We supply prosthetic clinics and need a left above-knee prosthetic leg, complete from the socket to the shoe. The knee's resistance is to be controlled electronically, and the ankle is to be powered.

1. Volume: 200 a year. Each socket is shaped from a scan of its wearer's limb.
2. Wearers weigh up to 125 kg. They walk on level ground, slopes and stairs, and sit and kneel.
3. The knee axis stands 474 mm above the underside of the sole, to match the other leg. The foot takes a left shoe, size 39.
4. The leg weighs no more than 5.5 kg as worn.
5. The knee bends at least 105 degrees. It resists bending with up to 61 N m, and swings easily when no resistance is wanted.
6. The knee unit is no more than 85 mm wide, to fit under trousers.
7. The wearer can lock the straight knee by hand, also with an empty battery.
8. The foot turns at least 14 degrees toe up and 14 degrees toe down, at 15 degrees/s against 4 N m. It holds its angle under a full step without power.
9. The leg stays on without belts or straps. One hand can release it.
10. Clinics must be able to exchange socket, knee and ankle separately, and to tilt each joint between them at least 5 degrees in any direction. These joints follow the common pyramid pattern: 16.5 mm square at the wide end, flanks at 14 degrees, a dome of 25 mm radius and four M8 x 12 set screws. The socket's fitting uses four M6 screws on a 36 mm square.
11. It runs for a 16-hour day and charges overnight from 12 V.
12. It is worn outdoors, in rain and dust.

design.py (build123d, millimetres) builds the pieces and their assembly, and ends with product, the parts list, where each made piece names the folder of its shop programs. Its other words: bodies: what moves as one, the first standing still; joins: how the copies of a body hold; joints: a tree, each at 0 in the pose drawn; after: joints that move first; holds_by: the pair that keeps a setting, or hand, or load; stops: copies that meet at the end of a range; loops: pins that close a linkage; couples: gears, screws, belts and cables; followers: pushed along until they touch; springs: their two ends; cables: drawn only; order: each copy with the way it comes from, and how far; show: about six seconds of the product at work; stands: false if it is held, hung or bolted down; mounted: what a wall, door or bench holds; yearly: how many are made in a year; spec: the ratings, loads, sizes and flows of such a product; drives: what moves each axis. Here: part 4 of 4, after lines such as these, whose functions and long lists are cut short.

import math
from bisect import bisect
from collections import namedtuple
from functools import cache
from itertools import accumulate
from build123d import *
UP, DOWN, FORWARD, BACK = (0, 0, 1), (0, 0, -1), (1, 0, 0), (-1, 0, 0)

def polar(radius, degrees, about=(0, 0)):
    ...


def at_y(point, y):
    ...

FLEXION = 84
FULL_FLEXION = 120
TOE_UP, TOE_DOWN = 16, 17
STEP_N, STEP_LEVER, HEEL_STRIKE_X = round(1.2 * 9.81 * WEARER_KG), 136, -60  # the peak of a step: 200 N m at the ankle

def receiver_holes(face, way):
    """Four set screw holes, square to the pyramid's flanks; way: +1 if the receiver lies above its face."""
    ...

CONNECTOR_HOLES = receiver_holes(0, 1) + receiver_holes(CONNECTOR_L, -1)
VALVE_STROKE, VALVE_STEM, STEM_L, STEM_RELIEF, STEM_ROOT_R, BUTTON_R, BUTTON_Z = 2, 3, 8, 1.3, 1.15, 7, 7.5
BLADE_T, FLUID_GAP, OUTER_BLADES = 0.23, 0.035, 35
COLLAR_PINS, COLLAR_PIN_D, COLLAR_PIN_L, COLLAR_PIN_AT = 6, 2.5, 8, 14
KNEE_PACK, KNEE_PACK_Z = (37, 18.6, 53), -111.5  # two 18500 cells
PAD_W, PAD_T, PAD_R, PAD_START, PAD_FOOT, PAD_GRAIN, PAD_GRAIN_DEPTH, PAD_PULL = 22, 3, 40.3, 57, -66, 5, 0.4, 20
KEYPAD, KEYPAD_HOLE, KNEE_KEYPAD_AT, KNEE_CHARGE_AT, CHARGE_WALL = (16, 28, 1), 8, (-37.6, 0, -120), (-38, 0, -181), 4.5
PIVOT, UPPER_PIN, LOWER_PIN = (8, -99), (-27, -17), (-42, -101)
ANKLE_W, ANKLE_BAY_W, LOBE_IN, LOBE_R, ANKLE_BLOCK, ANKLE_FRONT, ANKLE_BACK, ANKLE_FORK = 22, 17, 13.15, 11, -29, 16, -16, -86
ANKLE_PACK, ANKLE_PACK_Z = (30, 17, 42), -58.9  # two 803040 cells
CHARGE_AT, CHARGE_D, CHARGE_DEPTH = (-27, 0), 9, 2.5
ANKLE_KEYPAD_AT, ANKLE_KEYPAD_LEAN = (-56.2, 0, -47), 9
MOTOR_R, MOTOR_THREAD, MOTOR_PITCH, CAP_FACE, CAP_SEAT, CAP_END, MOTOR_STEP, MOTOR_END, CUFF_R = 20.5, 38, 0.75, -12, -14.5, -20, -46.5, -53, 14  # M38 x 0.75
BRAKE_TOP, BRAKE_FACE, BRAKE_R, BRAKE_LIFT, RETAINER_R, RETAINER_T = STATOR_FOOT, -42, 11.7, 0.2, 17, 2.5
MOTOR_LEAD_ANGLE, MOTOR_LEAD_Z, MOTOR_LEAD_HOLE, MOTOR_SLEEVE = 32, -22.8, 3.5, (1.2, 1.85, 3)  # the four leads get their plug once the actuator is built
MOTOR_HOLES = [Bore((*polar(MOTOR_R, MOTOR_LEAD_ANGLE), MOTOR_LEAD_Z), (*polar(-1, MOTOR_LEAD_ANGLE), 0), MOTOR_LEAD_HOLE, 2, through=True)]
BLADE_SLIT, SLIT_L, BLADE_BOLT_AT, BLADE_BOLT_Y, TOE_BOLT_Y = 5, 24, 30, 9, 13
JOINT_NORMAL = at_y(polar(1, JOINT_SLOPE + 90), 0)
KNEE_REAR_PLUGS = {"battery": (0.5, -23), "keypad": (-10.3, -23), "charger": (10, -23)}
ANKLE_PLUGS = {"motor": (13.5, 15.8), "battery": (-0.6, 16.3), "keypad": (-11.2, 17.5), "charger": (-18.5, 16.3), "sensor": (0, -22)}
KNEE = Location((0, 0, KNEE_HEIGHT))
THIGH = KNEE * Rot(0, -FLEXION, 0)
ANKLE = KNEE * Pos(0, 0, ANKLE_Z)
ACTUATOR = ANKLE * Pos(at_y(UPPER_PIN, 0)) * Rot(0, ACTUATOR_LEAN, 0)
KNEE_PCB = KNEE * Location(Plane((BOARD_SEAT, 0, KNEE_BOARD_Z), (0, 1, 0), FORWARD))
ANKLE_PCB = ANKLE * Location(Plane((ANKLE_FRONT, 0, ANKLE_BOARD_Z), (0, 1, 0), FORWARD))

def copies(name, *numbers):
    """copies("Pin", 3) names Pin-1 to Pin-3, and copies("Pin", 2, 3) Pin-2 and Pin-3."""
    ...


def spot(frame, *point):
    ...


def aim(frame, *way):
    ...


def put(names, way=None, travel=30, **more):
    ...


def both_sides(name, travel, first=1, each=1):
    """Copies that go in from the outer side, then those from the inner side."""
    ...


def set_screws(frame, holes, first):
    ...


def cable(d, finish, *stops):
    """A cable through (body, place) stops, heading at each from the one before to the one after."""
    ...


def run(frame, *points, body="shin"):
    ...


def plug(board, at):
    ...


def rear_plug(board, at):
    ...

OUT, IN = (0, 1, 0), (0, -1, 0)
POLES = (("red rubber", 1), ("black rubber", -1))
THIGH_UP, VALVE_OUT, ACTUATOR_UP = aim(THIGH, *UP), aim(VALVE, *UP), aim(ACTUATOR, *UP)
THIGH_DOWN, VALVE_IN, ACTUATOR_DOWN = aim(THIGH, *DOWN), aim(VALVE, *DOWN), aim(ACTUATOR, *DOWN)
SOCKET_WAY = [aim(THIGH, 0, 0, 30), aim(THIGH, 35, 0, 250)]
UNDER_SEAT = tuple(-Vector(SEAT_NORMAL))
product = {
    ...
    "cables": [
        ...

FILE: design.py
        *(cable(1.3, finish, *run(KNEE * Pos(0, y, 0), (-15, 0, KNEE_PACK_Z - KNEE_PACK[2] / 2), (-14, 0.2, -142), (-9.5, 0.5, -145)), *rear_plug(KNEE_PCB * Pos(y, 0, 0), KNEE_REAR_PLUGS["battery"])) for finish, y in POLES),
        cable(1.2, "grey rubber", *run(KNEE, KNEE_KEYPAD_AT, (-33.5, 0, -120.5), (-29.5, -1, -126), (-28, -5, -137), (-23, -9.5, -143.5), (-14, -10.3, -145)), *rear_plug(KNEE_PCB, KNEE_REAR_PLUGS["keypad"])),
        cable(1.5, "black rubber", *run(KNEE, (KNEE_CHARGE_AT[0] + CHARGE_DEPTH, *KNEE_CHARGE_AT[1:]), (-31, 0, -180.5), (-25, 0, -175), (-23.5, 0, -166), (-24.5, 3.5, -155), (-21.5, 9, -147), (-14, 10, -145)), *rear_plug(KNEE_PCB, KNEE_REAR_PLUGS["charger"])),
        cable(2.3, "black rubber", *run(ACTUATOR, (*polar(RETAINER_R - 0.5, MOTOR_LEAD_ANGLE), MOTOR_LEAD_Z), (*polar(MOTOR_R + 1, MOTOR_LEAD_ANGLE), MOTOR_LEAD_Z), body="actuator"),
              *run(ANKLE, (-9.3, 12.5, -39), (-7.5, 9, -34.8), (-3, 7.5, -34.3), (12, 6, -34.5), (22, 6.5, -35)), *plug(ANKLE_PCB, ANKLE_PLUGS["motor"])),
        cable(1, "black rubber", *run(ANKLE, (PIVOT[0] + 5, 0, ANKLE_FORK - 1), (17, 0, -88.3), (22, 0, -88.3)), *plug(ANKLE_PCB, ANKLE_PLUGS["sensor"])),
        *(cable(1.3, finish, *run(ANKLE * Pos(0, y, 0), (4, 0, ANKLE_PACK_Z + ANKLE_PACK[2] / 2), (8, 0, -35), (21, 0, -35.5)), *plug(ANKLE_PCB * Pos(y, 0, 0), ANKLE_PLUGS["battery"])) for finish, y in POLES),
        cable(1, "grey rubber", *run(ANKLE, ANKLE_KEYPAD_AT, (-53.3, -1, -46), (-50.5, -10.5, -42), (-43, -19, -37), (-30, -22.5, -31), (-19, -17, -28), (-11.5, -12, -30), (-8.3, -10, -34), (-4, -9, -35), (12, -5, -36), (21, -5, -36)),
              *plug(ANKLE_PCB, ANKLE_PLUGS["keypad"])),
        cable(1, "red rubber", *run(ANKLE, (*CHARGE_AT, -CHARGE_DEPTH), (-26, 0, -5.8), (-20, -2, -7), (-16.2, -4.5, -13), (-16.4, -5, -23), (-15, -6, -27), (-11, -7.5, -29.5), (-8, -7.5, -33), (-4, -7.5, -33.5), (12, -7.5, -34), (21, -7.5, -34), (25, -14, -40)),
              *plug(ANKLE_PCB, ANKLE_PLUGS["charger"])),
    ],
    "order": [
        put("Brake housing-1"),

        {"group": "core", "steps": [put("Core-1"), put("Lead sleeve-1", OUT, 15), put(copies("Collar pin", COLLAR_PINS), OUT, 15), put("Collar-1", IN, 40), put("Coil-1", IN, 40)]},
        put("@core", OUT, 50), put("Seal shim-1", OUT, 20), put("Rotary seal-1", OUT, 20), put("Inner blade-1", IN, 40),  # the blades go in one by one, each clocked by its own teeth
        *(put(name, IN, 40) for k in range(1, OUTER_BLADES + 1) for name in (f"Blade spacer-{k}", f"Outer blade-{k}", f"Inner blade-{k + 1}")),
        put("Nut plate-1", IN, 20), put("Seal shim-2", IN, 20), put("Rotary seal-2", IN, 20),
        *(put(copies(name, 2), aim(THIGH, *FORWARD), 15) for name in ("Fluid cushion", "Fill plug")),  # once the sealed chamber is filled under vacuum; the 3 ml of fluid are no piece
        *(put([f"Knee bearing outer-{k}", f"Knee bearing inner-{k}"], way, 20) for k, way in ((1, OUT), (2, IN))),
        put("Encoder ring-1", OUT, 10), put("Pyramid-1", THIGH_UP, 15), put(copies("Pyramid screw", 4), THIGH_UP, 30), put("Extension spring-1", IN, 15),
        {"group": "frame", "steps": [
            put("Shin frame-1"), put(copies("Bumper", 2), UP, 10), put(copies("Bumper", 3, 4), at_y(polar(1, FULL_FLEXION), 0), 10), put("Lock spring-1", UP, 40), put("Lock hook-1", UP, 15, path=[[0, 0, 45]]),
            put("Hook pin-1", OUT, 45), put("Lock toggle-1", OUT, 60), put(["Plunger body-1", "Plunger ball-1"], FORWARD, 20), *both_sides("Mount dowel", 15),
            {"group": "sensor", "steps": [put("Load sensor-1"), put("Strain gauge-1", FORWARD, 10), put("Strain gauge-2", BACK, 10)]},
            put("@sensor", DOWN, 15), put(copies("Sensor screw", 4), DOWN, 50),
            put("Knee board-1", FORWARD, 30), put(copies("Knee board screw", 4), FORWARD, 25), put("Knee battery-1", BACK, 30), put("Foam pad-1", BACK, 10)]},
        put("@frame", at_y(polar(1, -55), 0), 50),
        {"group": "outer mount", "steps": [put("Outer mount-1"), put("Mount sleeve-1", IN, 20), put("Encoder reader-1", IN, 20)]}, put("@outer mount", OUT, 25), put("Inner mount-1", IN, 25),
        *both_sides("Core screw", 20), *both_sides("Mount screw", 20, each=4), put("Lock button-1", IN, 15), put("Lock button-2", OUT, 15),
        put("Knee front cover-1", FORWARD, 45), put(copies("Front cover screw", 2), FORWARD, 15), put("Knee pad-1", at_y(polar(1, PAD_PULL), 0), 20),
        put("Knee outer cover-1", OUT, 45), put("Knee inner cover-1", IN, 45),
        {"group": "knee back", "steps": [put("Knee rear cover-1"), put("Keypad-1", BACK, 10), put("Charging port-1", BACK, 10)]},
        put("@knee back", BACK, 30), put(copies("Rear cover screw", 4), BACK, 30),
        put("Connector-1", DOWN, 20), *set_screws(KNEE, CONNECTOR_HOLES[4:], 9),
        {"group": "ankle", "steps": [
            put("Ankle frame-1"), put("Pyramid-2", UP, 15), put(copies("Pyramid screw", 5, 8), UP, 30), put("Web sleeve-1", FORWARD, 30),
            put("Charging port-2", UP, 10), put("Hall sensor-1", DOWN, 30),
            {"group": "actuator", "steps": [
                put("Motor housing-1"), put("Wave washer-1", ACTUATOR_UP, 40), put(["Rotor bearing outer-1", "Rotor bearing inner-1"], ACTUATOR_UP, 40), put("Retainer-1", ACTUATOR_UP, 35),
                put("Rotor nut-1", ACTUATOR_UP, 40), put("Motor rotor-1", ACTUATOR_UP, 30), put("Motor stator-1", ACTUATOR_UP, 30),
                put("Motor sleeve-1", aim(ACTUATOR, *-Vector(MOTOR_HOLES[0].way)), 10), put(["Thrust bearing outer-1", "Thrust bearing inner-1"], ACTUATOR_UP, 15),
                put("Motor cap-1", ACTUATOR_UP, 15), put("Bellows-1", ACTUATOR_DOWN, 15), put("Lead screw-1", ACTUATOR_DOWN, 60), put(copies("Eye bush", 2), OUT, 20)]},
            put("@actuator", BACK, 50), put("Actuator pin-1", OUT, 45), *both_sides("Actuator pin screw", 20),
            {"group": "foot", "steps": [
                put("Foot bracket-1"), *both_sides("Pivot bush", 15), put(copies("Sensor magnet", 2), UP, 10), put("Top blade-1", UNDER_SEAT, 20), put("Main blade-1", UNDER_SEAT, 20),
                put(copies("Heel washer", 2), UNDER_SEAT, 10), put(copies("Heel bolt", 2), UNDER_SEAT, 30), put(copies("Heel wedge", 2), UNDER_SEAT, 20),
                put("Sole blade-1", DOWN, 20), put(copies("Toe bolt", 2), JOINT_NORMAL, 20)]},
            put("@foot", DOWN, 30), put("Main pin-1", OUT, 50), *both_sides("Main pin washer", 15), *both_sides("Main pin screw", 20), put("Actuator pin-2", OUT, 45), *both_sides("Actuator pin screw", 20, first=3),
            {"group": "ankle back", "steps": [put("Ankle rear cover-1"), put("Keypad-2", BACK, 10)]}, put("@ankle back", BACK, 60), *both_sides("Arm screw", 15),  # the leads are drawn forward through the web, which is still open
            put("Ankle battery-1", FORWARD, 35), put("Foam pad-2", FORWARD, 20), put("Ankle board-1", FORWARD, 20), put(copies("Ankle board screw", 4), FORWARD, 15),
            put("Ankle lower cover-1", FORWARD, 50), *both_sides("Arm screw", 15, first=3),
            put("Ankle upper cover-1", UP, 100), put("Upper cover screw-1", FORWARD, 15), put("Foot shell-1", in_place="opened"), put(["Shoe upper-1", "Shoe sole-1"], in_place="opened")]},
        put("@ankle", DOWN, 25), *set_screws(KNEE, CONNECTOR_HOLES[:4], 5),
        {"group": "socket", "steps": [
            put("Socket-1"), put(copies("Socket spacer", 4), THIGH_DOWN, 25), put("Anchor-1", THIGH_DOWN, 15), put("Socket plate-1", THIGH_UP, 30, path=SOCKET_WAY), put(copies("Socket screw", 4), THIGH_UP, 30, path=SOCKET_WAY),
            put("Plate seal-1", THIGH_UP, 30, path=SOCKET_WAY), put("Valve seat-1", VALVE_OUT, 20),
            {"group": "valve", "steps": [put("Valve body-1"), put("Duckbill-1", VALVE_IN, 10), put("Valve O ring-1", in_place="opened"), put("Valve spring-1", VALVE_OUT, 15), put("Valve button-1", VALVE_OUT, 25),
                                         {"group": "poppet", "steps": [put("Valve poppet-1"), put("Poppet O ring-1", VALVE_OUT, 12)]}, put("@poppet", VALVE_IN, 15)]},
            put("@valve", VALVE_OUT, 20), put("Liner-1", aim(THIGH, 0.13, 0, 1), 260)]},
        put("@socket", THIGH_UP, 25), *set_screws(THIGH, receiver_holes(0, 1), 1),
    ],
    "show": [
        {"move": {"valve": VALVE_STROKE}, "seconds": 0.3}, {"move": {"valve": 0}, "seconds": 0.3},
        {"move": {"knee": 1 - FLEXION, "ankle": -TOE_UP}, "seconds": 1.4}, {"move": {"ankle": TOE_DOWN}, "seconds": 1},
        {"move": {"knee": FULL_FLEXION - FLEXION, "ankle": -4}, "seconds": 1.5}, {"move": {"knee": -60, "ankle": -10}, "seconds": 1}, {"move": {"knee": 0, "ankle": 0}, "seconds": 1},
    ],
    "stands": False,
    "mounted": ["Socket-1"],  # worn on the thigh
    "spec": {
        "grams": 4500,
        "volts": 7.4,
        "loads": [*({"on": "Sole blade-1", "newtons": STEP_N, "way": UP, "at": spot(ANKLE, *at)} for at in ((PIVOT[0] + STEP_LEVER, TOE_BOLT_Y, -200), (HEEL_STRIKE_X, 0, -176))),
                  {"joint": "knee", "newton_metres": 61}],
    },
}
